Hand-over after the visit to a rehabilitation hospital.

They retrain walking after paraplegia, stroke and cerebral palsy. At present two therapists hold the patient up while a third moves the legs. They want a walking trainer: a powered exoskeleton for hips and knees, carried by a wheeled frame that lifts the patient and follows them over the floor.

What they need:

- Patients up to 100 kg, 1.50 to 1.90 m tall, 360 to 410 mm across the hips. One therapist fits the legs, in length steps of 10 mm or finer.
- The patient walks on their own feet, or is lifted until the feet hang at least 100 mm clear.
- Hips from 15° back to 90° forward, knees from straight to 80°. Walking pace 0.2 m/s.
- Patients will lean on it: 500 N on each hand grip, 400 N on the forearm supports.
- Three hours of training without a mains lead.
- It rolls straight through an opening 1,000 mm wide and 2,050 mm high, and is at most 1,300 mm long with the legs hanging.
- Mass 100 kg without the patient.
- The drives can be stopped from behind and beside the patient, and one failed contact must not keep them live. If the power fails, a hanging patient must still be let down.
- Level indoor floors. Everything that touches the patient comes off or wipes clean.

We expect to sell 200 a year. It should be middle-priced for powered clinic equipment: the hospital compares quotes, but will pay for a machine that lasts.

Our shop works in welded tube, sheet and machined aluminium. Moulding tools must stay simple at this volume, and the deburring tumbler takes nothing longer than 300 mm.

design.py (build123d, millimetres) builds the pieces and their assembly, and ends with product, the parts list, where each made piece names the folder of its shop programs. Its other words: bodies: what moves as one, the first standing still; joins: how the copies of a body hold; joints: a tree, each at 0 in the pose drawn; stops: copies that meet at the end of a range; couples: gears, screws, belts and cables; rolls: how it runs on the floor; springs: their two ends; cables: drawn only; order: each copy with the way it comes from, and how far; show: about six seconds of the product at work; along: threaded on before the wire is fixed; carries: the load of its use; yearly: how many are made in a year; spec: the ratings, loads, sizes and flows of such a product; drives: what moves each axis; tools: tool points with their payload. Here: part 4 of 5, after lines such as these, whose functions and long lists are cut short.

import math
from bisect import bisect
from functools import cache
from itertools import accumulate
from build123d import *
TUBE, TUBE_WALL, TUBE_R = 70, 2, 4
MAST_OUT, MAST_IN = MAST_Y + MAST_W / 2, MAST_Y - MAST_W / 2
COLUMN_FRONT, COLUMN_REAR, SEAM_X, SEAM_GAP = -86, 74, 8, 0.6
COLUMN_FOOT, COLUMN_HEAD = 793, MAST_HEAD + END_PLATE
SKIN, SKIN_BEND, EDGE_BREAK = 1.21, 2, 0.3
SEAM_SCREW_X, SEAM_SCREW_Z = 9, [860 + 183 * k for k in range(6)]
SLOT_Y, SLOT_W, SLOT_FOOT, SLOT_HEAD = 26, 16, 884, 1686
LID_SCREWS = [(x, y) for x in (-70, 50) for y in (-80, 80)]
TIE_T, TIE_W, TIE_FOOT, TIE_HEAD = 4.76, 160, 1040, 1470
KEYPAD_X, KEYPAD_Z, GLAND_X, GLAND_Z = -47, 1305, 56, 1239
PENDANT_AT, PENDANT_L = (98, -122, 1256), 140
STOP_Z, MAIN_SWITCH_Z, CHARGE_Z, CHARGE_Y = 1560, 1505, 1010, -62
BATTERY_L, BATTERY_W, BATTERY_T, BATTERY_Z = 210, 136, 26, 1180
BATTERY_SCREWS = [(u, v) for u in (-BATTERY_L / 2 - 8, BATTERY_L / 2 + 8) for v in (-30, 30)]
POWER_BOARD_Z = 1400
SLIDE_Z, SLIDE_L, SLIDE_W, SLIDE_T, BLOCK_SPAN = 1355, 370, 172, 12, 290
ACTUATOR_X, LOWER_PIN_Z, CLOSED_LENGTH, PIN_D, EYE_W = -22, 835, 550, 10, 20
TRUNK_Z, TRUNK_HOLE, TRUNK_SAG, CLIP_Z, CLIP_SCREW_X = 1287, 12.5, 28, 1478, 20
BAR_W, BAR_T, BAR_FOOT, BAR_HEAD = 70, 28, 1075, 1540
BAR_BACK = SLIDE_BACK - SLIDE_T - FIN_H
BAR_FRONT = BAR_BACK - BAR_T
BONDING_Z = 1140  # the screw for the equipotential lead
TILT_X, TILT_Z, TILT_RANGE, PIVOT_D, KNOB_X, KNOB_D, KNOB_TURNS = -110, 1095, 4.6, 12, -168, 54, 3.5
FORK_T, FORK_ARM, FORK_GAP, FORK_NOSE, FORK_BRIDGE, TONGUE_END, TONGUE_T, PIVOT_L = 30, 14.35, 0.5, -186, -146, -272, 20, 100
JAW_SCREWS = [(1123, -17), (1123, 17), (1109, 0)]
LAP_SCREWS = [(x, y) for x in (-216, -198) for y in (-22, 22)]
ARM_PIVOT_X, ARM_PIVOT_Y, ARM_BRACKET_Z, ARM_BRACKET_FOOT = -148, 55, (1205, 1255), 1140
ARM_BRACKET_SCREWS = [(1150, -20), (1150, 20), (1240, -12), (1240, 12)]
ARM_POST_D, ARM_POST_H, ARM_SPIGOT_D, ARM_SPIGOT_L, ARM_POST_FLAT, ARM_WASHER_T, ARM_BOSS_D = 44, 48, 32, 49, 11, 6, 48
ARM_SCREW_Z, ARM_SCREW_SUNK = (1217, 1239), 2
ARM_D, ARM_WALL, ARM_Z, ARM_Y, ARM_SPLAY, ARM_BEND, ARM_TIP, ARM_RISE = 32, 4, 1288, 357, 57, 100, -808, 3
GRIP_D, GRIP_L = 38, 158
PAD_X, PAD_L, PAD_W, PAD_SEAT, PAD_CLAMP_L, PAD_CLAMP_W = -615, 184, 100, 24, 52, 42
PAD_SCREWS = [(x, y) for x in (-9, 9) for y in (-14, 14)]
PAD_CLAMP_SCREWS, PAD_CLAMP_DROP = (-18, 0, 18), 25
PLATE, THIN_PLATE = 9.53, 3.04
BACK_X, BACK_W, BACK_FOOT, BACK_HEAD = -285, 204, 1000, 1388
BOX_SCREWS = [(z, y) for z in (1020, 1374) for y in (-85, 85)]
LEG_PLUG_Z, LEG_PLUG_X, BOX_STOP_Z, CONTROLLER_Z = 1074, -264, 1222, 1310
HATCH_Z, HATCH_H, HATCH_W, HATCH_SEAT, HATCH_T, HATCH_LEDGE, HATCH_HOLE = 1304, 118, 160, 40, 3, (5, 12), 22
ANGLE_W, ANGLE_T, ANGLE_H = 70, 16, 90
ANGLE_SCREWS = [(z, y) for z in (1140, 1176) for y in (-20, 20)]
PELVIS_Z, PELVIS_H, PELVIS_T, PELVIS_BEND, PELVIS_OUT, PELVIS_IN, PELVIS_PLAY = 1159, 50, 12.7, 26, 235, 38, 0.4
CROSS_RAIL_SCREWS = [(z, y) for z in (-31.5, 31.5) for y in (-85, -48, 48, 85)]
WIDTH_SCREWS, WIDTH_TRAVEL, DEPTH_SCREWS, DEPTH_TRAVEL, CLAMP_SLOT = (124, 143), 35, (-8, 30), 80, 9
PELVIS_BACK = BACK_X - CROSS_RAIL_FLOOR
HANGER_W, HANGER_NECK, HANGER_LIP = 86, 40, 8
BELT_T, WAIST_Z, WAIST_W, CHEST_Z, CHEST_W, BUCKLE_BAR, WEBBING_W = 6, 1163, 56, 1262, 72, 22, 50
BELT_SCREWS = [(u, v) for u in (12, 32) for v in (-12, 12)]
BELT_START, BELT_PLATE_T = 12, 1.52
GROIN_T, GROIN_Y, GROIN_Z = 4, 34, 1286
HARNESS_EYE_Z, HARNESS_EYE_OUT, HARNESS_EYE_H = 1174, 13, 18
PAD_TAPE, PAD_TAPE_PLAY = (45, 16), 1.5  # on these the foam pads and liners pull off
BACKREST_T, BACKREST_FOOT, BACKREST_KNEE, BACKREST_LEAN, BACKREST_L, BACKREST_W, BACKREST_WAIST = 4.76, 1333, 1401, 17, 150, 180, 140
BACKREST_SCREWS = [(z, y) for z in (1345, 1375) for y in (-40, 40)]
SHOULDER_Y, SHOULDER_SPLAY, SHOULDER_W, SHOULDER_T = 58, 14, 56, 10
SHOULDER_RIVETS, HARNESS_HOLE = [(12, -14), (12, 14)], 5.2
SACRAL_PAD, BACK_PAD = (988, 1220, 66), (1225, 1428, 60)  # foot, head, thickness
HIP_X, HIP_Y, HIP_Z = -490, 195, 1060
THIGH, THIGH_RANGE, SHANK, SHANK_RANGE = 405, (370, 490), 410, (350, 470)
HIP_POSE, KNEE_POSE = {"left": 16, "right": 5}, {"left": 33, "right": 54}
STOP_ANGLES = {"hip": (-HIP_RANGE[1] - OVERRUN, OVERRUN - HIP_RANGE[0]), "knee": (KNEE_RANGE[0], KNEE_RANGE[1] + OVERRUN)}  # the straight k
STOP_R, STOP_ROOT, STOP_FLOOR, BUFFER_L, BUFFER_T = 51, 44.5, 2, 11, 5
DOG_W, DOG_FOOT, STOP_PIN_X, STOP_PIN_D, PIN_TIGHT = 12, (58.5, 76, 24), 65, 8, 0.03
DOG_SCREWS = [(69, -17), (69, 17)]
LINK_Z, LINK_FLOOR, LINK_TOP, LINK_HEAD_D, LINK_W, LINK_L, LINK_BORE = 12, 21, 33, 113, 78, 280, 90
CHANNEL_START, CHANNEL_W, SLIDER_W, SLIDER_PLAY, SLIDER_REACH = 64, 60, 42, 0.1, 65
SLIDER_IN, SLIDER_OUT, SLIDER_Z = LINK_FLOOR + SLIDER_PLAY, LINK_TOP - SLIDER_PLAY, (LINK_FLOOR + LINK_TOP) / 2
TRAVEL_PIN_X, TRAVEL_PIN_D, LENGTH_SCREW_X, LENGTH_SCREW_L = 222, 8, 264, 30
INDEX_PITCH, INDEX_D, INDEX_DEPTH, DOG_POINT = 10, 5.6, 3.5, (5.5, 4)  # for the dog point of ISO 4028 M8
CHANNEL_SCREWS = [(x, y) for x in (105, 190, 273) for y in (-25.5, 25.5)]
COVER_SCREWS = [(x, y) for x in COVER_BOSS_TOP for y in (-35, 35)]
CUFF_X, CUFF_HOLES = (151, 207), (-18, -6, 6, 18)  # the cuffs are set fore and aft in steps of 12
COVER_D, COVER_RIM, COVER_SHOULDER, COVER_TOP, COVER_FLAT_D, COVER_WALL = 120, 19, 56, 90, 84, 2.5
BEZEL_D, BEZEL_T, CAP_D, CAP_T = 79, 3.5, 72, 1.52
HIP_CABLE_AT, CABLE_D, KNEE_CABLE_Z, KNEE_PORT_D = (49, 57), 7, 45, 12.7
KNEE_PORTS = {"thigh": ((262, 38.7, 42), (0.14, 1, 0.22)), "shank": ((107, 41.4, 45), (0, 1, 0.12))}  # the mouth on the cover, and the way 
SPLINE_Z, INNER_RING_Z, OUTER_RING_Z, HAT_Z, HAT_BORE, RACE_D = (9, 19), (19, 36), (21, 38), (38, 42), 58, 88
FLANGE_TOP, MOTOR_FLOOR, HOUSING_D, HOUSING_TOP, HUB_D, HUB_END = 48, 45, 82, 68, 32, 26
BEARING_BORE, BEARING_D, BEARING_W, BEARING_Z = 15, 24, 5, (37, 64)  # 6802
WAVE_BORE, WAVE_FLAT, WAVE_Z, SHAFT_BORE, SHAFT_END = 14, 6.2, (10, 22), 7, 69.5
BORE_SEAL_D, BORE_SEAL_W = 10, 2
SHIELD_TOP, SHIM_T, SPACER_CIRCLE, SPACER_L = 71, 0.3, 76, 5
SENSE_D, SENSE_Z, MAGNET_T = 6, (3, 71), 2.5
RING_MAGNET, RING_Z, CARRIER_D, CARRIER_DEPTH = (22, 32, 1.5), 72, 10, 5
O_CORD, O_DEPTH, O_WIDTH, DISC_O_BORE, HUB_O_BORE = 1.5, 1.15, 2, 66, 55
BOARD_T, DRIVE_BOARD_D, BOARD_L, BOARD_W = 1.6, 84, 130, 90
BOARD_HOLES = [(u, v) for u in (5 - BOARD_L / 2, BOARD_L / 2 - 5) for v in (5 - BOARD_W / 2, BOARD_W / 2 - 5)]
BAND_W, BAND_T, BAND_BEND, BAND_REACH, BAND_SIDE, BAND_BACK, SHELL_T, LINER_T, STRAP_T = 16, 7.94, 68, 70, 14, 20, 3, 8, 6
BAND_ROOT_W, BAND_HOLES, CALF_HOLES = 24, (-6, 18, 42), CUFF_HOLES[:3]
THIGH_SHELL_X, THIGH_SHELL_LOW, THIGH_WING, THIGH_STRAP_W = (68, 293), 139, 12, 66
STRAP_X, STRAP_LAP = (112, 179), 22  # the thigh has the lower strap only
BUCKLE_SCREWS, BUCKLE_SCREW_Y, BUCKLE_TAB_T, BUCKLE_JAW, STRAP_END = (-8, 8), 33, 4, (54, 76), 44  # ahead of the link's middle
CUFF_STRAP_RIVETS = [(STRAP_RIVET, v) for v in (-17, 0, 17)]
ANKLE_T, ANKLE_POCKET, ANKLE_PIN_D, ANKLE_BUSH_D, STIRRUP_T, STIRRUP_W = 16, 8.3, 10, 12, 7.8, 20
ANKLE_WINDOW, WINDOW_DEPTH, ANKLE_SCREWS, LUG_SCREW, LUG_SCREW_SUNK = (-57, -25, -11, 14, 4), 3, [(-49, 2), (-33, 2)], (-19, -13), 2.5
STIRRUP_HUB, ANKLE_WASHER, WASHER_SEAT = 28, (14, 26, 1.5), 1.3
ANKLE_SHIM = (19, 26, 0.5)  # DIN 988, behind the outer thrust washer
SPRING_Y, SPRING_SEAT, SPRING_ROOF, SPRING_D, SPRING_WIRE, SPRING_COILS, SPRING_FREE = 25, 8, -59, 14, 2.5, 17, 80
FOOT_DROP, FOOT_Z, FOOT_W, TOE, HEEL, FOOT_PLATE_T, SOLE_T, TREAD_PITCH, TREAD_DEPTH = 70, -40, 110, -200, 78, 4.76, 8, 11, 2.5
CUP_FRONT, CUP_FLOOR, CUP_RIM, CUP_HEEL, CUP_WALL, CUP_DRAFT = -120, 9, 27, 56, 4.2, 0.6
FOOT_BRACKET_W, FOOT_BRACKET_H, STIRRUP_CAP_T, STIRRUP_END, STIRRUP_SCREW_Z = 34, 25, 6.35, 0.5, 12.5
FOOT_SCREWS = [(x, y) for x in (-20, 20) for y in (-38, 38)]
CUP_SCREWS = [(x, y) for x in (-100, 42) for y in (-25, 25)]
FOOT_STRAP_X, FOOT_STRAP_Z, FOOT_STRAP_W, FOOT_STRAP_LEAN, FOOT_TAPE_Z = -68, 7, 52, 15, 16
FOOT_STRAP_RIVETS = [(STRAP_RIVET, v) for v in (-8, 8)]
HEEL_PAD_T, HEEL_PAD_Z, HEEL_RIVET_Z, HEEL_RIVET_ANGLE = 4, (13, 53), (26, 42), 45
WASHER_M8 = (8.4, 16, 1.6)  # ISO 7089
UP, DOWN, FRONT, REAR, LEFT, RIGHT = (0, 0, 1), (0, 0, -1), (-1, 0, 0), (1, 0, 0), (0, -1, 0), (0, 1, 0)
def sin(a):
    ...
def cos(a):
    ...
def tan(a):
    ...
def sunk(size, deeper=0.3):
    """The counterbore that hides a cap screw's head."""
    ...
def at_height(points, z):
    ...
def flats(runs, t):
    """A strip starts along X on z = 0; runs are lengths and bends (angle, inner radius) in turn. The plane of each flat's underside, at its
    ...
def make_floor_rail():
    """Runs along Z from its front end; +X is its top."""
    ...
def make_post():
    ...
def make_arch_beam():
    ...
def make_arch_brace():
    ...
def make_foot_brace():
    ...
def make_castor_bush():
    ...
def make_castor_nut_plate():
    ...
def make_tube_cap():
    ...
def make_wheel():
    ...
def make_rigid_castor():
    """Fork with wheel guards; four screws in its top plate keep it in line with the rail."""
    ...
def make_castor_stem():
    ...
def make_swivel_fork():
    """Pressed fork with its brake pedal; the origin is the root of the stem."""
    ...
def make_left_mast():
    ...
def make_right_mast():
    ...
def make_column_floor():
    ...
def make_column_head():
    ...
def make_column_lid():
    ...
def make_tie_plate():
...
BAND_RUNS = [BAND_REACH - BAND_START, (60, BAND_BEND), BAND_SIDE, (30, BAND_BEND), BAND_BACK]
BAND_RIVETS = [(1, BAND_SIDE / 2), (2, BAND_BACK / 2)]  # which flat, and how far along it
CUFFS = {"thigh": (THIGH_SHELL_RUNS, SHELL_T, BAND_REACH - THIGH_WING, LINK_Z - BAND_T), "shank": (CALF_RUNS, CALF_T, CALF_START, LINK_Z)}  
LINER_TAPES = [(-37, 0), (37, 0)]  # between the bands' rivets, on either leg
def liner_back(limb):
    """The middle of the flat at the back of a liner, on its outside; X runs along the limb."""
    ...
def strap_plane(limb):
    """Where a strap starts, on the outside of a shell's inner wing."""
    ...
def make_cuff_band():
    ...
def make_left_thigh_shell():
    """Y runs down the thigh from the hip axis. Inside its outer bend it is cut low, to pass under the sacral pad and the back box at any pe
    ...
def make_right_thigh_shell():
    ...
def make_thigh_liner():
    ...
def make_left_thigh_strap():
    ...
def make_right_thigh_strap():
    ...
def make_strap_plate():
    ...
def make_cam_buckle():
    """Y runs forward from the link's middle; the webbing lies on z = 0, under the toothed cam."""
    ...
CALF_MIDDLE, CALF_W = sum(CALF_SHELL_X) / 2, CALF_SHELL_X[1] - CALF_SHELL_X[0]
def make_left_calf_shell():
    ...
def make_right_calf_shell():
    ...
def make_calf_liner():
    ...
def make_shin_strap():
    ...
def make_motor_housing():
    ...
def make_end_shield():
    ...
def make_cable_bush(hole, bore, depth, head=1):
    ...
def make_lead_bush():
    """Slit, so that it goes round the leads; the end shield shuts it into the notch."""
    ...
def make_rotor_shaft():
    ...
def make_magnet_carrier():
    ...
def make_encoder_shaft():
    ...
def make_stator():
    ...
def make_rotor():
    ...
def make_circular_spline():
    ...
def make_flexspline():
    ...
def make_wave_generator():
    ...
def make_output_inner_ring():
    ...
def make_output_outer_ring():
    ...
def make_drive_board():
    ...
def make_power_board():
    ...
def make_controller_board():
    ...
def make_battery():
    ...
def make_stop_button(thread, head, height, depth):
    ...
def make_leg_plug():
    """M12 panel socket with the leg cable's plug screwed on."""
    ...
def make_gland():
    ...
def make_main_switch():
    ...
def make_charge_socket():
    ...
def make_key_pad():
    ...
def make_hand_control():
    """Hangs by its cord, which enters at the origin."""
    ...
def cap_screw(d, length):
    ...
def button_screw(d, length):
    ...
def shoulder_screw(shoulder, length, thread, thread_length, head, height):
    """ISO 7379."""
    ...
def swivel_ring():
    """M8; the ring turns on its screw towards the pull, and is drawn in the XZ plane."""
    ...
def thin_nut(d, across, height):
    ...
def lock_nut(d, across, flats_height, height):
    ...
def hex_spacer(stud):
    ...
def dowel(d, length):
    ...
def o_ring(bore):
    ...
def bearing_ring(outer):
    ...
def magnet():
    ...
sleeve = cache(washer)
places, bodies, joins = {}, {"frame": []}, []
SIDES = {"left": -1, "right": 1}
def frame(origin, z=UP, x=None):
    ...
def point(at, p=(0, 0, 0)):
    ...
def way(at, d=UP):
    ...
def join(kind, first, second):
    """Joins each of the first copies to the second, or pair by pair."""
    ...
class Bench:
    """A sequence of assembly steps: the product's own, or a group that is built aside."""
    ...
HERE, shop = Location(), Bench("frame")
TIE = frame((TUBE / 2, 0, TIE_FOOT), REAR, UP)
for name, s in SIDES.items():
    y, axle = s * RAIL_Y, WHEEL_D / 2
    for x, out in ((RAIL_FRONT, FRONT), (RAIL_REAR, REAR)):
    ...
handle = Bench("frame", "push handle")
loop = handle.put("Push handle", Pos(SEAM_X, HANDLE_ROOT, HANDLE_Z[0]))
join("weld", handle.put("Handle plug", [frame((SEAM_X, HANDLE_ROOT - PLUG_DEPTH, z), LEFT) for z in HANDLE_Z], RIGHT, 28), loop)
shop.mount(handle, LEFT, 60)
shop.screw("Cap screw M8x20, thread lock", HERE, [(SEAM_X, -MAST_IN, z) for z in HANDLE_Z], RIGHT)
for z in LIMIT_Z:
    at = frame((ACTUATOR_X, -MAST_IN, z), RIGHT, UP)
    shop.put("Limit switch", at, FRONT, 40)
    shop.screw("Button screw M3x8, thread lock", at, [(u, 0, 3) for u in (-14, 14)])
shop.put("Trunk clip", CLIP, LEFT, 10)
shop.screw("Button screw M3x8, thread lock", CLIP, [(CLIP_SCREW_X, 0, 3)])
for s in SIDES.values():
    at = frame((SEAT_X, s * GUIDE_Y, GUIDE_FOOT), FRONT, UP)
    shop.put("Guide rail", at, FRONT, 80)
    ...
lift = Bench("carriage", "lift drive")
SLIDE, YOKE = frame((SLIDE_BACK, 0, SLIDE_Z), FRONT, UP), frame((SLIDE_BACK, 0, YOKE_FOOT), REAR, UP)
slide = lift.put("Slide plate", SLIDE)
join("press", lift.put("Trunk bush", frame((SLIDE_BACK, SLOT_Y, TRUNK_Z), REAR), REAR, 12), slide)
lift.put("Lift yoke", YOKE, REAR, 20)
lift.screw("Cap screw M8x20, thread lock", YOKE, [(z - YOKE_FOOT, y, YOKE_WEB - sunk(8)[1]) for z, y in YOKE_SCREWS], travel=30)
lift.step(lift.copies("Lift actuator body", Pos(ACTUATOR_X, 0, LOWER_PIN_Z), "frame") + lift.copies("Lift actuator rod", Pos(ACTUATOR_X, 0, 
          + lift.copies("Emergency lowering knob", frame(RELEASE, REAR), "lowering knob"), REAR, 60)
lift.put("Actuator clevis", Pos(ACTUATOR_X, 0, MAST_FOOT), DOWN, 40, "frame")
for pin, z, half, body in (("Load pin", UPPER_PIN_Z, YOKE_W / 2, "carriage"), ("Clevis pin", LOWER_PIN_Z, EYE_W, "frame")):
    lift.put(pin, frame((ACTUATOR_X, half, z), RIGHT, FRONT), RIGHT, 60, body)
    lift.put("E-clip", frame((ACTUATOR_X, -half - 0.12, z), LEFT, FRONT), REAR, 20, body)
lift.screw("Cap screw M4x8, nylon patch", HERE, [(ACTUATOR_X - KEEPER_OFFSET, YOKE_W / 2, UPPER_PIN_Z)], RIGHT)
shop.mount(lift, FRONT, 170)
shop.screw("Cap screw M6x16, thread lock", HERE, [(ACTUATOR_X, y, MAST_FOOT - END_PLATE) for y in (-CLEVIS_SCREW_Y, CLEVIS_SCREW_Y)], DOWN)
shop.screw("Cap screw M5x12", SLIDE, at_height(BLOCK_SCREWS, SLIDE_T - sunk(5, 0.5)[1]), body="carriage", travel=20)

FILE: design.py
def fit_board(bench, piece, at, points):
    """A board on four spacers, which stand on the XY plane of at."""
    bench.screw("Board spacer", at, at_height(points, 0))
    bench.put(piece, at * Pos(0, 0, SPACER_L), way(at), 30)
    bench.screw("Button screw M3x5, nylon patch", at, at_height(points, SPACER_L + BOARD_T))


def fit_tapes(bench, at, points, holder):
    """Hook-and-loop tapes on the XY plane of at; the pad that goes on them pulls off for cleaning."""
    tapes = bench.put("Pad tape", [at * Pos(u, v, 0) for u, v in points], way(at), 5)
    join("glue", tapes, holder)
    return tapes


# Supply, and the column's covers.
BATTERY, POWER_BOARD = TIE * Pos(BATTERY_Z - TIE_FOOT, 0, TIE_T), frame((TUBE / 2 + TIE_T, 0, POWER_BOARD_Z), REAR, UP)
shop.put("Battery", BATTERY, REAR, 50)
shop.screw("Cap screw M4x8, nylon patch", BATTERY, at_height(BATTERY_SCREWS, 3))
fit_board(shop, "Power board", POWER_BOARD, BOARD_HOLES)
SIDE_Y = MAST_OUT + SKIN
front = shop.put("Front cover", frame((SEAM_X - SEAM_GAP / 2, -SIDE_Y, COLUMN_FOOT), RIGHT, FRONT), FRONT, 110)
join("glue", shop.put("Lift key pad", frame((KEYPAD_X, -SIDE_Y, KEYPAD_Z), LEFT, UP), LEFT, 10), front)
door = Bench("frame", "rear cover")
rear = door.put("Rear cover", frame((SEAM_X + SEAM_GAP / 2, SIDE_Y, COLUMN_FOOT), LEFT, REAR))
for piece, nut, at, depth in (("Column stop button", "Panel nut M22", frame((COLUMN_REAR, 0, STOP_Z), REAR, UP), 45),
                              ("Charge socket", "Panel nut M8", frame((COLUMN_REAR, CHARGE_Y, CHARGE_Z), REAR, UP), 16),
                              ("Cord gland", "Gland nut", frame((GLAND_X, -SIDE_Y, GLAND_Z), LEFT, UP), 12)):
    door.put(piece, at, way(at), depth)
    door.put(nut, at * frame((0, 0, -SKIN), DOWN, REAR), way(at, DOWN), depth)
join("snap", door.put("Main switch", frame((COLUMN_REAR, 0, MAIN_SWITCH_Z), REAR, RIGHT), REAR, 20), rear)
shop.mount(door, REAR, 90)
for s in SIDES.values():
    shop.screw("Button screw M3x8, thread lock", HERE, [(SEAM_X + x, s * SIDE_Y, z) for x in (-SEAM_SCREW_X, SEAM_SCREW_X) for z in SEAM_SCREW_Z], (0, s, 0))
shop.put("Column lid", Pos(0, 0, COLUMN_HEAD), UP, 10)
shop.screw("Button screw M3x8, thread lock", HERE, at_height(LID_SCREWS, COLUMN_HEAD + SKIN))
shop.put("Hand control", Pos(*PENDANT_AT), REAR, 60, "hand control")

# The carriage.
shop.body = "carriage"
BAR = frame((BAR_BACK, 0, BAR_FOOT), FRONT, UP)
shop.put("Fin", [SLIDE * Pos(u, v, SLIDE_T) for u, v in FIN_PLACES], FRONT, 25)
bar = Bench("carriage", "carriage bar")
flat_bar = bar.put("Carriage bar", BAR)
bar.put("Pelvis bracket", Pos(BAR_FRONT, 0, TILT_Z), FRONT, 20)
bar.screw("Cap screw M8x35", BAR, [(z - BAR_FOOT, y, sunk(8, 1)[1]) for z, y in JAW_SCREWS], DOWN, travel=46)
bar.put("Tilt fork", Pos(TILT_X, 0, TILT_Z), FRONT, 100, "pelvis")
bar.put("Tilt pivot screw", frame((TILT_X, -PIVOT_L / 2, TILT_Z), LEFT), LEFT, PIVOT_L + 20)
bar.put("Tilt pivot nut", frame((TILT_X, PIVOT_L / 2, TILT_Z), RIGHT), RIGHT, 20)
bar.screw("Bonding screw", HERE, [(BAR_BACK - BAR_T / 2, -BAR_W / 2, BONDING_Z)], LEFT)
shop.mount(bar, FRONT, 40)
shop.screw("Cap screw M6x50", BAR, [(SLIDE_Z + u - BAR_FOOT, v, BAR_T - sunk(6, 1.5)[1]) for u, v in FIN_SCREWS], travel=60)
KNOBS = {"lower tilt knob": -1, "upper tilt knob": 1}
for name, s in KNOBS.items():
    shop.put("Tilt knob", frame((KNOB_X, 0, TILT_Z + s * FORK_T / 2), (0, 0, s)), (0, 0, s), 35, name)
shop.put("Armrest bracket", Pos(BAR_FRONT, 0, ARM_BRACKET_Z[1]), UP, 120)
shop.screw("Cap screw M8x35", HERE, [(BAR_FRONT - 16, y, z) for z, y in ARM_BRACKET_SCREWS], FRONT, travel=69)
join("press", shop.put("Trunk bush", frame((BAR_FRONT, SLOT_Y, TRUNK_Z), FRONT), FRONT, 12), flat_bar)

# The back unit.
back = Bench("pelvis", "back unit")
facing = lambda x, z: frame((x, 0, z), FRONT, UP)
BACK, BOX = facing(BACK_X, 0), frame((BACK_X, 0, BOX_FOOT), REAR, UP)
CONTROLLER = frame((BACK_X + PLATE, 0, CONTROLLER_Z), REAR, RIGHT)
back_plate = back.put("Back plate", facing(BACK_X + PLATE, BACK_FOOT))
back.put("Cross rail", facing(BACK_X, PELVIS_Z), FRONT, 20)
back.screw("Cap screw M6x25", BACK, [(PELVIS_Z + z, y, -PLATE) for z, y in CROSS_RAIL_SCREWS], DOWN)
back.put("Back bracket", Pos(BACK_X + PLATE, 0, ANGLE_FOOT), REAR, 20)
back.screw("Cap screw M8x25", BACK, at_height(ANGLE_SCREWS, -PLATE - ANGLE_T), DOWN)
fit_board(back, "Controller board", CONTROLLER, BOARD_HOLES)
box = Bench("pelvis", "back box")
shell = box.put("Back box", BOX)
join("stake", box.screw("Insert M4", BACK, at_height(BOX_SCREWS, -PLATE)), shell)  # heat-staked: the plastic melts into the knurl, and nothing is peened
join("stake", box.screw("Insert M3", BOX, at_height(HATCH_PLACES, HATCH_SEAT)), shell)
PORTS = {name: BOX * port_plane(*port).location for name, port in BOX_PORTS.items()}
for name, at in PORTS.items():
    box.put("Back stop button" if name == "stop" else "Leg plug", at, way(at), 32)
    box.put("Panel nut M12", at * frame((0, 0, -BOX_BOSS), DOWN, REAR), way(at, DOWN), 28)
back.mount(box, REAR, 110)
back.screw("Countersunk screw M4x16", BACK, at_height(BOX_SCREWS, 0))
for name, s in SIDES.items():
    back.put(f"{name.title()} pelvis arm", frame((PELVIS_BACK, s * PELVIS_IN, PELVIS_Z), FRONT, (0, s, 0)), FRONT, 30, f"{name} pelvis arm")
back.put("Width clamp", facing(PELVIS_BACK - PELVIS_T, PELVIS_Z), FRONT, 30)
WIDTH_PLACES = [(PELVIS_Z, s * y) for s in SIDES.values() for y in WIDTH_SCREWS]
back.screw("Washer M8", BACK, at_height(WIDTH_PLACES, 0), DOWN)
width_screws = back.screw("Cap screw M8x40", BACK, at_height(WIDTH_PLACES, -WASHER_M8[2]), DOWN)
backrest = back.put("Backrest", facing(BACK_X, BACKREST_FOOT), FRONT, 30)
back.screw("Button screw M5x12, nylon patch", BACK, at_height(BACKREST_SCREWS, BACKREST_T))


def clamp_belts(halves, thickness, screw):
    for at in halves:
        back.put("Belt plate", at * Pos(0, 0, thickness), FRONT, 10)
        back.screw(screw, at, at_height(BELT_SCREWS, thickness + BELT_PLATE_T))


def fit_belt(piece, x, z, depth):
    belt_set, halves = Bench("pelvis", piece.lower()), [frame((x, s * BELT_START, z), FRONT, (0, s, 0)) for s in SIDES.values()]
    belt_set.put("Buckle", facing(x - depth, z))
    for at in halves:
        belt_set.put(piece, at, in_place="threaded")
    back.mount(belt_set, FRONT, 20)
    return halves


clamp_belts(fit_belt("Waist belt", WAIST_X, WAIST_Z, WAIST_DEPTH), BELT_T, "Button screw M5x16, nylon patch")
sacral_tapes = fit_tapes(back, facing(BACK_X, SACRAL_PAD[0]), SACRAL_TAPES, back_plate)
join("glue", sacral_tapes, back.put("Sacral pad", facing(BACK_X, SACRAL_PAD[0]), path=[[-52, 0, 0], [0, 0, 600]]))
chest_halves = fit_belt("Chest belt", BACK_X, CHEST_Z, CHEST_DEPTH)
for name, s in SIDES.items():
    sling, at = Bench("pelvis", f"{name} groin strap"), frame((BACK_X - BELT_T, s * GROIN_Y, GROIN_Z), FRONT, DOWN)
    sling.put("Snap hook", at * flats(GROIN_RUNS, GROIN_T)[-2].location * Pos(GROIN_RUNS[-3], 0, 2 * GROIN_T))
    sling.put("Groin strap", at, in_place="threaded")
    back.mount(sling, path=[[-10, 0, 0], [0, 0, 620]])
clamp_belts(chest_halves, BELT_T + GROIN_T, "Button screw M5x20, nylon patch")
back_tapes = fit_tapes(back, facing(BACK_X, BACK_PAD[0]), BACK_TAPES, back_plate)
join("glue", back_tapes, back.put("Back pad", facing(BACK_X, BACK_PAD[0]), path=[[-20, 0, 0], [0, 0, 380]]))
for name, s in SIDES.items():
    at = facing(BACK_X, BACKREST_FOOT) * shoulder_plane(s).location
    planes = [at * plane.location for plane in flats(SHOULDER_RUNS, SHOULDER_T)]
    harness = Bench("pelvis", f"{name} shoulder strap")
    keeper = harness.put("Strap slide", planes[1] * Pos(8, 0, 0))
    strap = harness.put("Shoulder strap", at, in_place="threaded")
    join("crimp", keeper, strap)
    join("glue", harness.put("Shoulder strap tape", planes[-1] * Pos(45, 0, SHOULDER_T), way(planes[-1]), 5), strap)
    back.mount(harness, way(at, REAR), 60)
    join("stake", back.screw("Harness rivet", at, at_height(SHOULDER_RIVETS, 0), DOWN), backrest)
shop.mount(back, FRONT, 110)
shop.screw("Cap screw M8x25", HERE, at_height(LAP_SCREWS, TILT_Z - FORK_T / 2 + sunk(8)[1]), DOWN, "pelvis", 36)
HATCH = BOX * Pos(0, 0, HATCH_SEAT)  # it goes on once the trunk and the load pin's lead are plugged in
hatch = shop.put("Service hatch", HATCH, REAR, 15, "pelvis")
join("press", shop.put("Hatch bush", HATCH * Pos(TRUNK_Z - BOX_FOOT, -SLOT_Y, HATCH_T), REAR, 8, "pelvis"), hatch)
shop.screw("Button screw M3x8, nylon patch", HATCH, at_height(HATCH_PLACES, HATCH_T), body="pelvis", travel=30)


def build_disc(piece, at, body, name, stop_angles, hand):
    """A hanger or thigh slider, with the shaft that brings its angle to the drive board."""
    bench = Bench(body, name)
    carrier = bench.put(piece, at)
    buffers = [at * Rot(0, 0, hand * angle) * Pos(STOP_R, hand * side * (DOG_W + BUFFER_T) / 2, STOP_FLOOR) for angle, side in zip(stop_angles, (-1, 1))]
    join("glue", bench.put("Stop buffer", buffers, way(at), 12), carrier)
    bench.put("Disc O-ring", at * Pos(0, 0, SPLINE_Z[0] - O_DEPTH / 2), way(at), 8)
    shaft = bench.put("Encoder shaft", at, way(at), 10)
    join("press", shaft, carrier)
    join("glue", bench.put("Output encoder magnet", at * Pos(0, 0, SENSE_Z[1]), way(at), 5), shaft)
    return bench


def build_drive(joint, body, parent, fixed, at):
    """A link with its drive. fixed: the frame of the disc that it turns on; at: its own."""
    out, inward = way(at), way(at, DOWN)
    drive, rotor, link = Bench(body, f"{joint} drive"), Bench(f"{joint} rotor", f"{joint} rotor set"), Bench(body, f"{joint} link")
    housing = drive.put("Motor housing", at)
    stator = drive.put("Motor stator", at, out, 26)
    join("glue", stator, housing)
    join("press", drive.put("Shaft seal", at * Pos(0, 0, HUB_END), inward, 8), housing)
    shaft = rotor.put("Rotor shaft", at)
    join("press", rotor.put("Bore seal", at * Pos(0, 0, WAVE_Z[0] + 1), inward, 5), shaft)
    magnets = rotor.put("Motor rotor", at, out, 28)
    join("glue", magnets, shaft)
    for z, side, travel in ((BEARING_Z[0], inward, 34), (BEARING_Z[1], out, 12)):
        inner = rotor.copies("Rotor bearing inner ring", at * Pos(0, 0, z))
        rotor.step(inner + rotor.copies("Rotor bearing outer ring", at * Pos(0, 0, z), body), side, travel)
        join("press", inner, shaft)
    drive.mount(rotor, out, 60)
    join("glue", drive.put("Lead bush", at, out, 10), housing)
    drive.put("Bearing shim", at * Pos(0, 0, BEARING_Z[1] + BEARING_W), out, 8)  # chosen for an end play under 0.05, so that the wave generator's thrust meets a shoulder both ways
    drive.put("End shield", at, out, 14)
    carrier = drive.put("Magnet carrier", at, out, 10, f"{joint} rotor")
    join("glue", carrier, shaft)
    join("glue", drive.put("Rotor encoder magnet", at * Pos(0, 0, RING_Z), out, 5, f"{joint} rotor"), carrier)
    fit_board(drive, "Drive board", at * Pos(0, 0, SHIELD_TOP), SPACER_HOLES)
    drive.put("Hub O-ring", at * Pos(0, 0, HAT_Z[0] + 1 + O_WIDTH / 2), inward, 18)
    flexspline, wave = drive.copies("Flexspline", at), drive.copies("Wave generator", at, f"{joint} rotor")
    drive.step(flexspline + wave + drive.copies("Output bearing outer ring", at) + drive.copies("Output bearing inner ring", fixed, parent) + drive.copies("Circular spline", fixed, parent),
               inward, 36)
    join("glue", wave, shaft)
    bar = link.put("Link", at)
    stop = link.put("Stop pin", at * Pos(STOP_PIN_X, 0, LINK_Z - 8), inward, 12)
    join("press", stop + link.put("Travel pin", at * Pos(TRAVEL_PIN_X, 0, LINK_Z + 0.5), out, 12), bar)
    link.put("Stop dog", at * Pos(0, 0, LINK_Z - PLATE), inward, 12)
    link.screw("Button screw M5x16, nylon patch", at, at_height(DOG_SCREWS, LINK_Z - PLATE), DOWN)
    drive.mount(link, inward, 20)
    drive.screw("Gear screw M4x35, thread lock", at, at_height(GEAR_HOLES, FLANGE_TOP))
    motors[joint] = (stator[0], magnets[0], wave[0], flexspline[0])
    return drive, bar

def close_link(bench, name, limb, at, hand):
    """Lid, cover, cap and the screw that locks the slider."""
    out = way(at)
    bench.put("Channel lid", at * Pos(0, 0, LINK_TOP), out, 10)
    bench.screw("Cap screw M4x10, thread lock", at, at_height(CHANNEL_SCREWS, LINK_TOP + THIN_PLATE))
    cover = Bench(bench.body, f"{name} {limb} cover")
    shell = cover.put(f"{name.title()} {limb} cover", at)
    port = at * frame(*[(x, hand * y, z) for x, y, z in KNEE_PORTS[limb]])
    join("press", cover.put("Knee cable bush", port, way(port), 8), shell)
    join("stake", cover.screw("Insert M3", at, at_height(COVER_SCREWS, LINK_FLOOR), DOWN), shell)  # heat-staked: the plastic melts into the knurl, and nothing is peened
    bezel = cover.put("Cap bezel", at * Pos(0, 0, COVER_TOP - BEZEL_T + 0.5), out, 6)
    join("glue", bezel, shell)
    join("glue", cover.put("Joint cap", at * Pos(0, 0, COVER_TOP + 0.5 - CAP_T), out, 5), bezel)
    bench.mount(cover, out, 70)
    bench.screw("Cap screw M3x10, nylon patch", at, at_height(COVER_SCREWS, LINK_Z + sunk(3)[1]), DOWN, travel=16)
    tip = at * frame((LENGTH_SCREW_X, hand * (INDEX_DEPTH - SLIDER_W / 2), SLIDER_Z), (0, -hand, 0))
    return bench.put("Length clamp screw", tip, way(tip), 28, f"{name} {limb} length screw")[0], tip


def build_foot(name, ankle, hand):
    foot, at = Bench(f"{name} foot", f"{name} foot set"), ankle * frame((FOOT_DROP, 0, FOOT_Z), FRONT, (0, hand, 0))
    up, down, outer = way(at), way(at, DOWN), at * Rot(0, 0, 90 + 90 * hand)
    plate = foot.put("Foot plate", at * Pos(0, 0, -FOOT_PLATE_T))
    foot.put("Foot bracket", outer, up, 10)
    foot.screw("Button screw M5x10, thread lock", at, at_height(FOOT_SCREWS, -FOOT_PLATE_T), DOWN)
    cup = foot.put("Heel cup", at, up, 30)
    foot.screw("Tapping screw 3.5", at, at_height(CUP_SCREWS, -FOOT_PLATE_T), DOWN)
    join("glue", foot.put("Sole", at * frame((0, 0, -FOOT_PLATE_T), DOWN, REAR), down, 10), plate)
    behind = flats(HEEL_PAD_RUNS, HEEL_PAD_T)[1].location * Pos(HEEL_PAD_RUNS[2] / 2, 0, 0)
    foot.put("Heel pad", at * frame((HEEL - CUP_WALL, 0, 0), FRONT, LEFT) * behind.inverse(), way(at, FRONT), 30)
    for side in (1, -1):
        for z in HEEL_RIVET_Z:
            join("stake", foot.screw("Heel rivet", at * heel_plane(side, z).location, [(0, 0, 0)]), cup)
    join("glue", foot.put("Insole", at * Pos(0, 0, CUP_FLOOR), up, 55), cup)
    lean = (-sin(FOOT_STRAP_LEAN), 0, cos(FOOT_STRAP_LEAN))
    strap = at * frame((FOOT_STRAP_X, hand * (FOOT_W / 2 + FOOT_STRAP_T - 0.13), FOOT_STRAP_Z), (0, -hand, 0), lean)
    tape = foot.put("Foot strap tape", at * frame((FOOT_STRAP_X - 2, -hand * (FOOT_W / 2 - FOOT_TAPE_Z * tan(CUP_DRAFT)), FOOT_TAPE_Z), (0, -hand, tan(CUP_DRAFT)), REAR), way(at, (0, -hand, 0)), 5)
    join("glue", tape, cup)
    join("glue", tape, foot.put("Foot strap", strap, up, 40))
    join("stake", foot.screw("Strap rivet", strap, at_height(FOOT_STRAP_RIVETS, 0), DOWN), cup)
    middle = ankle * Pos(0, 0, STIRRUP_Z + STIRRUP_T / 2)
    stirrup = foot.put("Stirrup", middle * Rot(90 - 90 * hand, 0, 0) * Pos(0, 0, -STIRRUP_T / 2), way(ankle), 10)
    join("press", foot.put("Ankle bush", middle * Pos(0, 0, -3.9), way(ankle), 10), stirrup)
    cap = outer * frame((0, FOOT_SLOT + STIRRUP_T, STIRRUP_SCREW_Z), RIGHT, REAR)
    foot.put("Stirrup cap", cap, way(cap), 10)
    foot.screw("Stirrup screw, thread lock", cap, [(0, 0, STIRRUP_CAP_T)])
    return foot, stirrup


def fit_cuff(leg, name, limb, link, hand):
    """Shell, buckles, straps and liner."""
    (_, t, y, z), thigh, inward = CUFFS[limb], limb == "thigh", way(link, DOWN)
    on_link = lambda *origin: link * frame((origin[0], hand * origin[1], origin[2]), DOWN, (0, hand, 0))
    if thigh:
        cuff = Bench(leg.body, f"{name} thigh cuff")
        shell = cuff.put(f"{name.title()} thigh shell", on_link(0, y, z))
        for at in (on_link(x, BAND_START, LINK_Z) for x in CUFF_X):
            cuff.put("Cuff band", at, way(link, (0, hand * cos(45), sin(45))), 40)
            for k, u in BAND_RIVETS:
                cuff.screw("Rivet", at * flats(BAND_RUNS, BAND_T)[k].location, [(u, 0, 0)], DOWN)
        leg.mount(cuff, inward, 20)
        leg.screw("Button screw M5x16, nylon patch", link, [(x, hand * row, z) for x in CUFF_X for row in BAND_HOLES[:2]], DOWN)
    else:
        shell = leg.put(f"{name.title()} calf shell", on_link(0, y, z), inward, 20)
        leg.screw("Button screw M5x12, nylon patch", link, [(x, hand * row, z - t) for x in CUFF_X for row in CALF_HOLES[::2]], DOWN)
    for x in STRAP_X[thigh:]:
        at, seat = on_link(x, y, z) * strap_plane(limb).location, link * Pos(x, 0, LINK_Z) * Rot(0, 0, 90 + 90 * hand)
        leg.put("Cam buckle", seat, inward, 10)
        leg.screw("Button screw M5x12, nylon patch", seat, [(u, BUCKLE_SCREW_Y, -BUCKLE_TAB_T) for u in BUCKLE_SCREWS], DOWN)
        if (name, limb) == ("left", "thigh"):
            leg.put("Left thigh strap", at, path=[way(link, (0, 0, -1)), way(link, (170, 0, 0)), way(link, (0, -hand * 180, 0))])
        else:
            leg.put("Right thigh strap" if thigh else "Shin strap", at, in_place="threaded")
        leg.put("Strap plate", at * Pos(0, 0, -BELT_PLATE_T), way(at, DOWN), 10)
        leg.screw("Thigh rivet" if thigh else "Shin rivet", at, at_height(CUFF_STRAP_RIVETS, STRAP_T + t))
    middle = (THIGH_SHELL_X[1] + THIGH_SHELL_LOW) / 2 if thigh else CALF_MIDDLE
    inside = on_link(middle, y, z - t)
    tapes = fit_tapes(leg, inside * liner_back(limb), LINER_TAPES, shell)
    join("glue", tapes, leg.put("Thigh liner" if thigh else "Calf liner", inside, path=[way(link, (0, -hand * 12, -5)), way(link, (-180, 0, 0))]))


motors, legs = {}, {}
for name, s in SIDES.items():
    hand, title = -s, name.title()
    hip = frame((HIP_X, s * HIP_Y, HIP_Z), (0, s, 0), DOWN)
    thigh = hip * Rot(0, 0, -hand * HIP_POSE[name])
    knee = thigh * Pos(THIGH, 0, 0)
    shank = knee * Rot(0, 0, hand * KNEE_POSE[name])
    ankle = shank * Pos(SHANK, 0, 0)
    out, inward = way(hip), way(hip, DOWN)
    leg = build_disc(f"{title} hanger", hip, f"{name} hanger", f"{name} leg", STOP_ANGLES["hip"], hand)
    upper, _ = build_drive(f"{name} hip", f"{name} thigh", f"{name} hanger", hip, thigh)
    leg.mount(upper, out, 75)
    leg.screw("Disc screw M4x25, thread lock", hip, at_height(SPLINE_HOLES, sunk(4)[1]), DOWN, travel=32)

    leg.body = f"{name} thigh"
    leg.mount(build_disc(f"{title} thigh slider", knee, f"{name} thigh slider", f"{name} knee disc", STOP_ANGLES["knee"], hand), out, 40)
    thigh_clamp = close_link(leg, name, "thigh", thigh, hand)
    lower, _ = build_drive(f"{name} knee", f"{name} shank", f"{name} thigh slider", knee, shank)
    leg.mount(lower, out, 75)
    leg.screw("Disc screw M4x25, thread lock", knee, at_height(SPLINE_HOLES, sunk(4)[1]), DOWN, f"{name} thigh slider", 32)

    leg.body = f"{name} shank slider"
    leg.put(f"{title} shank slider", ankle, out, 20)
    leg.put("Ankle thrust washer", ankle * Pos(0, 0, SLIDER_OUT - WASHER_SEAT), out, 5)
    foot, stirrup = build_foot(name, ankle, hand)
    leg.mount(foot, path=[way(ankle, (0, 0, 1)), way(ankle, (50, 0, 0))])
    leg.put("Ankle thrust washer", ankle * Pos(0, 0, SLIDER_OUT + ANKLE_POCKET + WASHER_SEAT - ANKLE_WASHER[2]), out, 5)
    leg.put("Ankle shim", ankle * Pos(0, 0, SLIDER_OUT + ANKLE_POCKET + WASHER_SEAT), out, 5)  # the stack is measured, and the shim chosen for an end play of 0.05 to 0.15
    spring = leg.put("Ankle spring", ankle * frame((SPRING_ROOF, hand * SPRING_Y, SLIDER_OUT + ANKLE_POCKET / 2), REAR), out, 12)
    housing = leg.put(f"{title} ankle housing", ankle * Pos(0, 0, SLIDER_OUT), out, 14)
    leg.screw("Cap screw M5x16, thread lock", ankle, [(x, hand * y, SLIDER_OUT + ANKLE_T - WINDOW_DEPTH - sunk(5)[1]) for x, y in ANKLE_SCREWS], travel=28)
    leg.screw("Disc screw M4x25, thread lock", ankle, [(LUG_SCREW[0], hand * LUG_SCREW[1], SLIDER_OUT + ANKLE_T - LUG_SCREW_SUNK)], travel=30)
    leg.put("Ankle pin", ankle * Pos(0, 0, SLIDER_OUT + ANKLE_T), out, 30)
    leg.body = f"{name} shank"
    shank_clamp = close_link(leg, name, "shank", shank, hand)
    fit_cuff(leg, name, "shank", shank, hand)
    leg.body = f"{name} thigh"
    fit_cuff(leg, name, "thigh", thigh, hand)

    shop.mount(leg, FRONT, 110)
    clamp = hip * Pos(-HANGER_DROP, 0, HANGER_SEAT + PELVIS_T)
    depth_clamp = shop.put("Depth clamp", clamp * Rot(0, 0, 90 - 90 * hand), out, 20, f"{name} hanger")
    depth_screws = shop.screw("Pelvis clamp screw", clamp, [(0, hand * y, PLATE) for y in DEPTH_SCREWS], body=f"{name} hanger")
    shop.put("Harness ring", frame((HIP_X - HANGER_W / 2, s * (HIP_Y + HARNESS_EYE_OUT), HARNESS_EYE_Z), FRONT, UP), FRONT, 15, f"{name} hanger")
    legs[name] = dict(hip=hip, thigh=thigh, knee=knee, shank=shank, ankle=ankle, hand=hand, thigh_clamp=thigh_clamp, shank_clamp=shank_clamp, stirrup=stirrup[0], spring=spring[0],
                      housing=housing[0], depth_clamp=depth_clamp[0], depth_screws=depth_screws)

# The armrests.
for name, s in SIDES.items():
    arm, pivot = Bench("carriage", f"{name} armrest"), Vector(ARM_PIVOT_X, s * ARM_PIVOT_Y, ARM_BRACKET_Z[1])
    outward = Vector(-cos(ARM_SPLAY), s * sin(ARM_SPLAY), 0)
    turn = Vector(-sin(ARM_SPLAY), -s * cos(ARM_SPLAY), 0) * cos(ARM_RISE) + Vector(UP) * sin(ARM_RISE)
    tube = frame((pivot.X, pivot.Y, ARM_Z), outward.cross(turn), outward)
    tip, forward = Vector(point(tube, ARM_PATH[2])), outward * cos(ARM_SPLAY) + turn * sin(ARM_SPLAY)
    post = arm.put("Armrest post", frame(pivot + Vector(0, 0, ARM_WASHER_T), UP, outward))
    pipe = arm.put("Armrest tube", tube, outward, 20)
    join("weld", pipe, post)
    at = frame(tip - forward * (PAD_X - ARM_TIP), Vector(UP) - forward * forward.Z, -forward)
    join("clamp", arm.put("Pad clamp", at, forward, 230), pipe)
    arm.screw("Cap screw M5x25", at, [(x, -12, -PAD_CLAMP_DROP - 1) for x in PAD_CLAMP_SCREWS], LEFT)
    join("glue", arm.put("Grip", frame(tip, forward), forward, GRIP_L + 5), pipe)
    plate = arm.put("Pad plate", at * Pos(0, 0, PAD_SEAT), way(at), 10)
    arm.screw("Button screw M4x10, thread lock", at, at_height(PAD_SCREWS, PAD_SEAT + THIN_PLATE))
    pad_seat = at * Pos(0, 0, PAD_SEAT + THIN_PLATE)
    forearm_tapes = fit_tapes(arm, pad_seat, FOREARM_TAPES, plate)
    foam = arm.put("Forearm pad", pad_seat, way(at), 10)
    join("glue", forearm_tapes, foam)
    join("glue", arm.put("Forearm strap", at * frame((28, -PAD_W / 2 - FOREARM_STRAP[0], PAD_SEAT + THIN_PLATE + 1), RIGHT, UP), way(at), 60), foam)
    shop.put("Thrust washer", Pos(*pivot), UP, 10)
    shop.mount(arm, UP, 60)
    shop.screw("Armrest screw, thread lock", frame((pivot.X, pivot.Y, 0), outward, UP), [(z, 0, ARM_BOSS_D / 2 - ARM_SCREW_SUNK) for z in ARM_SCREW_Z], travel=34)

if __name__ == "__main__":
    assembly = Compound(children=[
        *[at * make_floor_rail() for at in places["Floor rail"]],  # Floor rail
        *[at * make_post() for at in places["Post"]],  # Post
        *[at * make_arch_beam() for at in places["Arch beam"]],  # Arch beam
        *[at * make_arch_brace() for at in places["Arch brace"]],  # Arch brace
        *[at * make_foot_brace() for at in places["Foot brace"]],  # Foot brace
        *[at * make_castor_bush() for at in places["Castor bush"]],  # Castor bush
        *[at * make_castor_nut_plate() for at in places["Castor nut plate"]],  # Castor nut plate
        *[at * make_left_mast() for at in places["Left mast"]],  # Left mast
        *[at * make_right_mast() for at in places["Right mast"]],  # Right mast
        *[at * make_column_floor() for at in places["Column floor"]],  # Column floor
        *[at * make_column_head() for at in places["Column head"]],  # Column head
        *[at * make_column_lid() for at in places["Column lid"]],  # Column lid
        *[at * make_tie_plate() for at in places["Tie plate"]],  # Tie plate
        *[at * make_front_cover() for at in places["Front cover"]],  # Front cover
        *[at * make_rear_cover() for at in places["Rear cover"]],  # Rear cover
        *[at * make_push_handle() for at in places["Push handle"]],  # Push handle
        *[at * make_handle_plug() for at in places["Handle plug"]],  # Handle plug
        *[at * make_slide_plate() for at in places["Slide plate"]],  # Slide plate
        *[at * make_fin() for at in places["Fin"]],  # Fin
        *[at * make_lift_yoke() for at in places["Lift yoke"]],  # Lift yoke
        *[at * make_actuator_clevis() for at in places["Actuator clevis"]],  # Actuator clevis
        *[at * make_carriage_bar() for at in places["Carriage bar"]],  # Carriage bar
        *[at * make_pelvis_bracket() for at in places["Pelvis bracket"]],  # Pelvis bracket
        *[at * make_tilt_fork() for at in places["Tilt fork"]],  # Tilt fork
        *[at * make_armrest_bracket() for at in places["Armrest bracket"]],  # Armrest bracket
        *[at * make_armrest_post() for at in places["Armrest post"]],  # Armrest post
        *[at * make_thrust_washer() for at in places["Thrust washer"]],  # Thrust washer
        *[at * make_armrest_tube() for at in places["Armrest tube"]],  # Armrest tube
        *[at * make_pad_clamp() for at in places["Pad clamp"]],  # Pad clamp
        *[at * make_pad_plate() for at in places["Pad plate"]],  # Pad plate
        *[at * make_forearm_pad() for at in places["Forearm pad"]],  # Forearm pad
        *[at * make_forearm_strap() for at in places["Forearm strap"]],  # Forearm strap
        *[at * make_back_bracket() for at in places["Back bracket"]],  # Back bracket
        *[at * make_back_plate() for at in places["Back plate"]],  # Back plate
        *[at * make_back_box() for at in places["Back box"]],  # Back box
        *[at * make_service_hatch() for at in places["Service hatch"]],  # Service hatch
        *[at * make_cross_rail() for at in places["Cross rail"]],  # Cross rail
        *[at * make_left_pelvis_arm() for at in places["Left pelvis arm"]],  # Left pelvis arm
        *[at * make_right_pelvis_arm() for at in places["Right pelvis arm"]],  # Right pelvis arm
        *[at * make_width_clamp() for at in places["Width clamp"]],  # Width clamp
        *[at * make_depth_clamp() for at in places["Depth clamp"]],  # Depth clamp
        *[at * make_backrest() for at in places["Backrest"]],  # Backrest
        *[at * make_shoulder_strap() for at in places["Shoulder strap"]],  # Shoulder strap
        *[at * make_waist_belt() for at in places["Waist belt"]],  # Waist belt
        *[at * make_chest_belt() for at in places["Chest belt"]],  # Chest belt
        *[at * make_groin_strap() for at in places["Groin strap"]],  # Groin strap
        *[at * make_belt_plate() for at in places["Belt plate"]],  # Belt plate
        *[at * make_sacral_pad() for at in places["Sacral pad"]],  # Sacral pad
        *[at * make_back_pad() for at in places["Back pad"]],  # Back pad
        *[at * make_left_hanger() for at in places["Left hanger"]],  # Left hanger
        *[at * make_right_hanger() for at in places["Right hanger"]],  # Right hanger
        *[at * make_link() for at in places["Link"]],  # Link
        *[at * make_stop_dog() for at in places["Stop dog"]],  # Stop dog
        *[at * make_channel_lid() for at in places["Channel lid"]],  # Channel lid
        *[at * make_left_thigh_slider() for at in places["Left thigh slider"]],  # Left thigh slider
        *[at * make_right_thigh_slider() for at in places["Right thigh slider"]],  # Right thigh slider
        *[at * make_left_shank_slider() for at in places["Left shank slider"]],  # Left shank slider
        *[at * make_right_shank_slider() for at in places["Right shank slider"]],  # Right shank slider
        *[at * make_left_ankle_housing() for at in places["Left ankle housing"]],  # Left ankle housing
        *[at * make_right_ankle_housing() for at in places["Right ankle housing"]],  # Right ankle housing
        *[at * make_stirrup() for at in places["Stirrup"]],  # Stirrup
        *[at * make_ankle_spring() for at in places["Ankle spring"]],  # Ankle spring
        *[at * make_foot_bracket() for at in places["Foot bracket"]],  # Foot bracket
        *[at * make_stirrup_cap() for at in places["Stirrup cap"]],  # Stirrup cap
        *[at * make_foot_plate() for at in places["Foot plate"]],  # Foot plate
        *[at * make_sole() for at in places["Sole"]],  # Sole
        *[at * make_heel_cup() for at in places["Heel cup"]],  # Heel cup
        *[at * make_heel_pad() for at in places["Heel pad"]],  # Heel pad
        *[at * make_foot_strap() for at in places["Foot strap"]],  # Foot strap
        *[at * make_left_thigh_cover() for at in places["Left thigh cover"]],  # Left thigh cover
        *[at * make_right_thigh_cover() for at in places["Right thigh cover"]],  # Right thigh cover
        *[at * make_left_shank_cover() for at in places["Left shank cover"]],  # Left shank cover
        *[at * make_right_shank_cover() for at in places["Right shank cover"]],  # Right shank cover
        *[at * make_cap_bezel() for at in places["Cap bezel"]],  # Cap bezel
        *[at * make_joint_cap() for at in places["Joint cap"]],  # Joint cap
        *[at * make_cuff_band() for at in places["Cuff band"]],  # Cuff band
        *[at * make_left_thigh_shell() for at in places["Left thigh shell"]],  # Left thigh shell
        *[at * make_right_thigh_shell() for at in places["Right thigh shell"]],  # Right thigh shell
        *[at * make_thigh_liner() for at in places["Thigh liner"]],  # Thigh liner
        *[at * make_left_thigh_strap() for at in places["Left thigh strap"]],  # Left thigh strap
        *[at * make_right_thigh_strap() for at in places["Right thigh strap"]],  # Right thigh strap
        *[at * make_left_calf_shell() for at in places["Left calf shell"]],  # Left calf shell
        *[at * make_right_calf_shell() for at in places["Right calf shell"]],  # Right calf shell
        *[at * make_calf_liner() for at in places["Calf liner"]],  # Calf liner
        *[at * make_shin_strap() for at in places["Shin strap"]],  # Shin strap
        *[at * make_strap_plate() for at in places["Strap plate"]],  # Strap plate
        *[at * make_motor_housing() for at in places["Motor housing"]],  # Motor housing
        *[at * make_end_shield() for at in places["End shield"]],  # End shield
        *[at * make_rotor_shaft() for at in places["Rotor shaft"]],  # Rotor shaft
        *[at * make_magnet_carrier() for at in places["Magnet carrier"]],  # Magnet carrier
        *[at * make_encoder_shaft() for at in places["Encoder shaft"]],  # Encoder shaft
        *[at * make_drive_board() for at in places["Drive board"]],  # Drive board
        *[at * make_power_board() for at in places["Power board"]],  # Power board
        *[at * make_controller_board() for at in places["Controller board"]],  # Controller board
        *[at * make_tube_cap() for at in places["Tube cap"]],  # Tube cap
        *[at * make_guide_rail() for at in places["Guide rail"]],  # Guide rail
        *[at * make_guide_block() for at in places["Guide block"]],  # Guide block
        *[at * make_limit_switch() for at in places["Limit switch"]],  # Limit switch
        *[at * make_grip() for at in places["Grip"]],  # Grip
        *[at * make_buckle() for at in places["Buckle"]],  # Buckle
        *[at * make_strap_slide() for at in places["Strap slide"]],  # Strap slide
        *[at * make_tape(80, WEBBING_W) for at in places["Shoulder strap tape"]],  # Shoulder strap tape
        *[at * make_tape(46, 20) for at in places["Foot strap tape"]],  # Foot strap tape
        *[at * make_tape(*PAD_TAPE) for at in places["Pad tape"]],  # Pad tape
        *[at * make_cam_buckle() for at in places["Cam buckle"]],  # Cam buckle
        *[at * make_snap_hook() for at in places["Snap hook"]],  # Snap hook
        *[at * swivel_ring() for at in places["Harness ring"]],  # Harness ring
        *[at * make_insole() for at in places["Insole"]],  # Insole
        *[at * make_circular_spline() for at in places["Circular spline"]],  # Circular spline
        *[at * make_flexspline() for at in places["Flexspline"]],  # Flexspline
        *[at * make_wave_generator() for at in places["Wave generator"]],  # Wave generator
        *[at * make_battery() for at in places["Battery"]],  # Battery
        *[at * make_leg_plug() for at in places["Leg plug"]],  # Leg plug
        *[at * make_main_switch() for at in places["Main switch"]],  # Main switch
        *[at * make_charge_socket() for at in places["Charge socket"]],  # Charge socket
        *[at * make_hand_control() for at in places["Hand control"]],  # Hand control
        *[at * make_rigid_castor() for at in places["Front castor fork"]],  # Front castor fork
        *[at * make_wheel() for at in places["Front wheel"]],  # Front wheel
        *[at * make_castor_stem() for at in places["Rear castor stem"]],  # Rear castor stem
        *[at * make_swivel_fork() for at in places["Rear castor fork"]],  # Rear castor fork
        *[at * make_wheel() for at in places["Rear wheel"]],  # Rear wheel
        *[at * make_actuator_body() for at in places["Lift actuator body"]],  # Lift actuator body
        *[at * make_actuator_rod() for at in places["Lift actuator rod"]],  # Lift actuator rod
        *[at * make_lowering_knob() for at in places["Emergency lowering knob"]],  # Emergency lowering knob
        *[at * make_load_pin() for at in places["Load pin"]],  # Load pin
        *[at * make_clevis_pin(2 * EYE_W, 2.5) for at in places["Clevis pin"]],  # Clevis pin
        *[at * make_e_clip() for at in places["E-clip"]],  # E-clip
        *[at * make_star_knob() for at in places["Tilt knob"]],  # Tilt knob
        *[at * shoulder_screw(PIVOT_D, PIVOT_L, 10, 16, 18, 8) for at in places["Tilt pivot screw"]],  # Tilt pivot screw
        *[at * lock_nut(10, 16, 8.4, 11.4) for at in places["Tilt pivot nut"]],  # Tilt pivot nut
        *[at * shoulder_screw(ANKLE_PIN_D, ANKLE_T, 8, 11, 16, 7) for at in places["Ankle pin"]],  # Ankle pin

        *[at * sleeve(ANKLE_PIN_D + 0.02, ANKLE_BUSH_D, 7.8) for at in places["Ankle bush"]],  # Ankle bush
        *[at * sleeve(*ANKLE_WASHER) for at in places["Ankle thrust washer"]],  # Ankle thrust washer
        *[at * sleeve(*ANKLE_SHIM) for at in places["Ankle shim"]],  # Ankle shim
        *[at * make_stator() for at in places["Motor stator"]],  # Motor stator
        *[at * make_rotor() for at in places["Motor rotor"]],  # Motor rotor
        *[at * make_output_inner_ring() for at in places["Output bearing inner ring"]],  # Output bearing inner ring
        *[at * make_output_outer_ring() for at in places["Output bearing outer ring"]],  # Output bearing outer ring
        *[at * bearing_ring(False) for at in places["Rotor bearing inner ring"]],  # Rotor bearing inner ring
        *[at * bearing_ring(True) for at in places["Rotor bearing outer ring"]],  # Rotor bearing outer ring
        *[at * sleeve(21, 23.8, SHIM_T) for at in places["Bearing shim"]],  # Bearing shim
        *[at * sleeve(BEARING_BORE, BEARING_D, BEARING_W) for at in places["Shaft seal"]],  # Shaft seal
        *[at * sleeve(SENSE_D, BORE_SEAL_D, BORE_SEAL_W) for at in places["Bore seal"]],  # Bore seal
        *[at * o_ring(DISC_O_BORE) for at in places["Disc O-ring"]],  # Disc O-ring
        *[at * o_ring(HUB_O_BORE) for at in places["Hub O-ring"]],  # Hub O-ring
        *[at * magnet() for at in places["Output encoder magnet"]],  # Output encoder magnet
        *[at * sleeve(*RING_MAGNET) for at in places["Rotor encoder magnet"]],  # Rotor encoder magnet
        *[at * dowel(STOP_PIN_D, 16) for at in places["Stop pin"]],  # Stop pin
        *[at * dowel(TRAVEL_PIN_D, 20) for at in places["Travel pin"]],  # Travel pin
        *[at * make_stop_buffer() for at in places["Stop buffer"]],  # Stop buffer
        *[at * make_stop_button(22, 40, 28, 40) for at in places["Column stop button"]],  # Column stop button
        *[at * make_stop_button(12, 18, 12, 28) for at in places["Back stop button"]],  # Back stop button
        *[at * make_lead_bush() for at in places["Lead bush"]],  # Lead bush
        *[at * make_cable_bush(TRUNK_HOLE, 10.5, 8) for at in places["Trunk bush"]],  # Trunk bush
        *[at * make_cable_bush(HATCH_HOLE, 10.5, 4, 1.5) for at in places["Hatch bush"]],  # Hatch bush
        *[at * make_cable_bush(KNEE_PORT_D, CABLE_D, 4.5, 1.5) for at in places["Knee cable bush"]],  # Knee cable bush
        *[at * make_trunk_clip() for at in places["Trunk clip"]],  # Trunk clip
        *[at * make_key_pad() for at in places["Lift key pad"]],  # Lift key pad
        *[at * make_gland() for at in places["Cord gland"]],  # Cord gland
        *[at * thin_nut(22, 27, 5) for at in places["Panel nut M22"]],  # Panel nut M22
        *[at * thin_nut(12, 15, 3) for at in places["Panel nut M12"]],  # Panel nut M12
        *[at * thin_nut(8, 11, 2) for at in places["Panel nut M8"]],  # Panel nut M8
        *[at * thin_nut(12, 17, 5) for at in places["Gland nut"]],  # Gland nut
        *[at * hex_spacer(8) for at in places["Board spacer"]],  # Board spacer
        *[at * cap_screw(3, 10) for at in places["Cap screw M3x10, nylon patch"]],  # Cap screw M3x10, nylon patch
        *[at * cap_screw(4, 8) for at in places["Cap screw M4x8, nylon patch"]],  # Cap screw M4x8, nylon patch
        *[at * cap_screw(4, 10) for at in places["Cap screw M4x10, thread lock"]],  # Cap screw M4x10, thread lock
        *[at * cap_screw(5, 12) for at in places["Cap screw M5x12"]],  # Cap screw M5x12
        *[at * cap_screw(5, 16) for at in places["Cap screw M5x16"]],  # Cap screw M5x16
        *[at * cap_screw(5, 16) for at in places["Cap screw M5x16, thread lock"]],  # Cap screw M5x16, thread lock
        *[at * cap_screw(5, 25) for at in places["Cap screw M5x25"]],  # Cap screw M5x25
        *[at * cap_screw(6, 16) for at in places["Cap screw M6x16, thread lock"]],  # Cap screw M6x16, thread lock
        *[at * cap_screw(6, 25) for at in places["Cap screw M6x25"]],  # Cap screw M6x25
        *[at * cap_screw(6, 50) for at in places["Cap screw M6x50"]],  # Cap screw M6x50
        *[at * cap_screw(8, 20) for at in places["Cap screw M8x20, thread lock"]],  # Cap screw M8x20, thread lock
        *[at * cap_screw(8, 25) for at in places["Cap screw M8x25"]],  # Cap screw M8x25
        *[at * cap_screw(8, 35) for at in places["Cap screw M8x35"]],  # Cap screw M8x35
        *[at * cap_screw(8, 40) for at in places["Cap screw M8x40"]],  # Cap screw M8x40
        *[at * sleeve(*WASHER_M8) for at in places["Washer M8"]],  # Washer M8
        *[at * button_screw(3, 5) for at in places["Button screw M3x5, nylon patch"]],  # Button screw M3x5, nylon patch
        *[at * button_screw(3, 8) for at in places["Button screw M3x8, nylon patch"]],  # Button screw M3x8, nylon patch
        *[at * button_screw(3, 8) for at in places["Button screw M3x8, thread lock"]],  # Button screw M3x8, thread lock
        *[at * button_screw(4, 10) for at in places["Button screw M4x10, thread lock"]],  # Button screw M4x10, thread lock
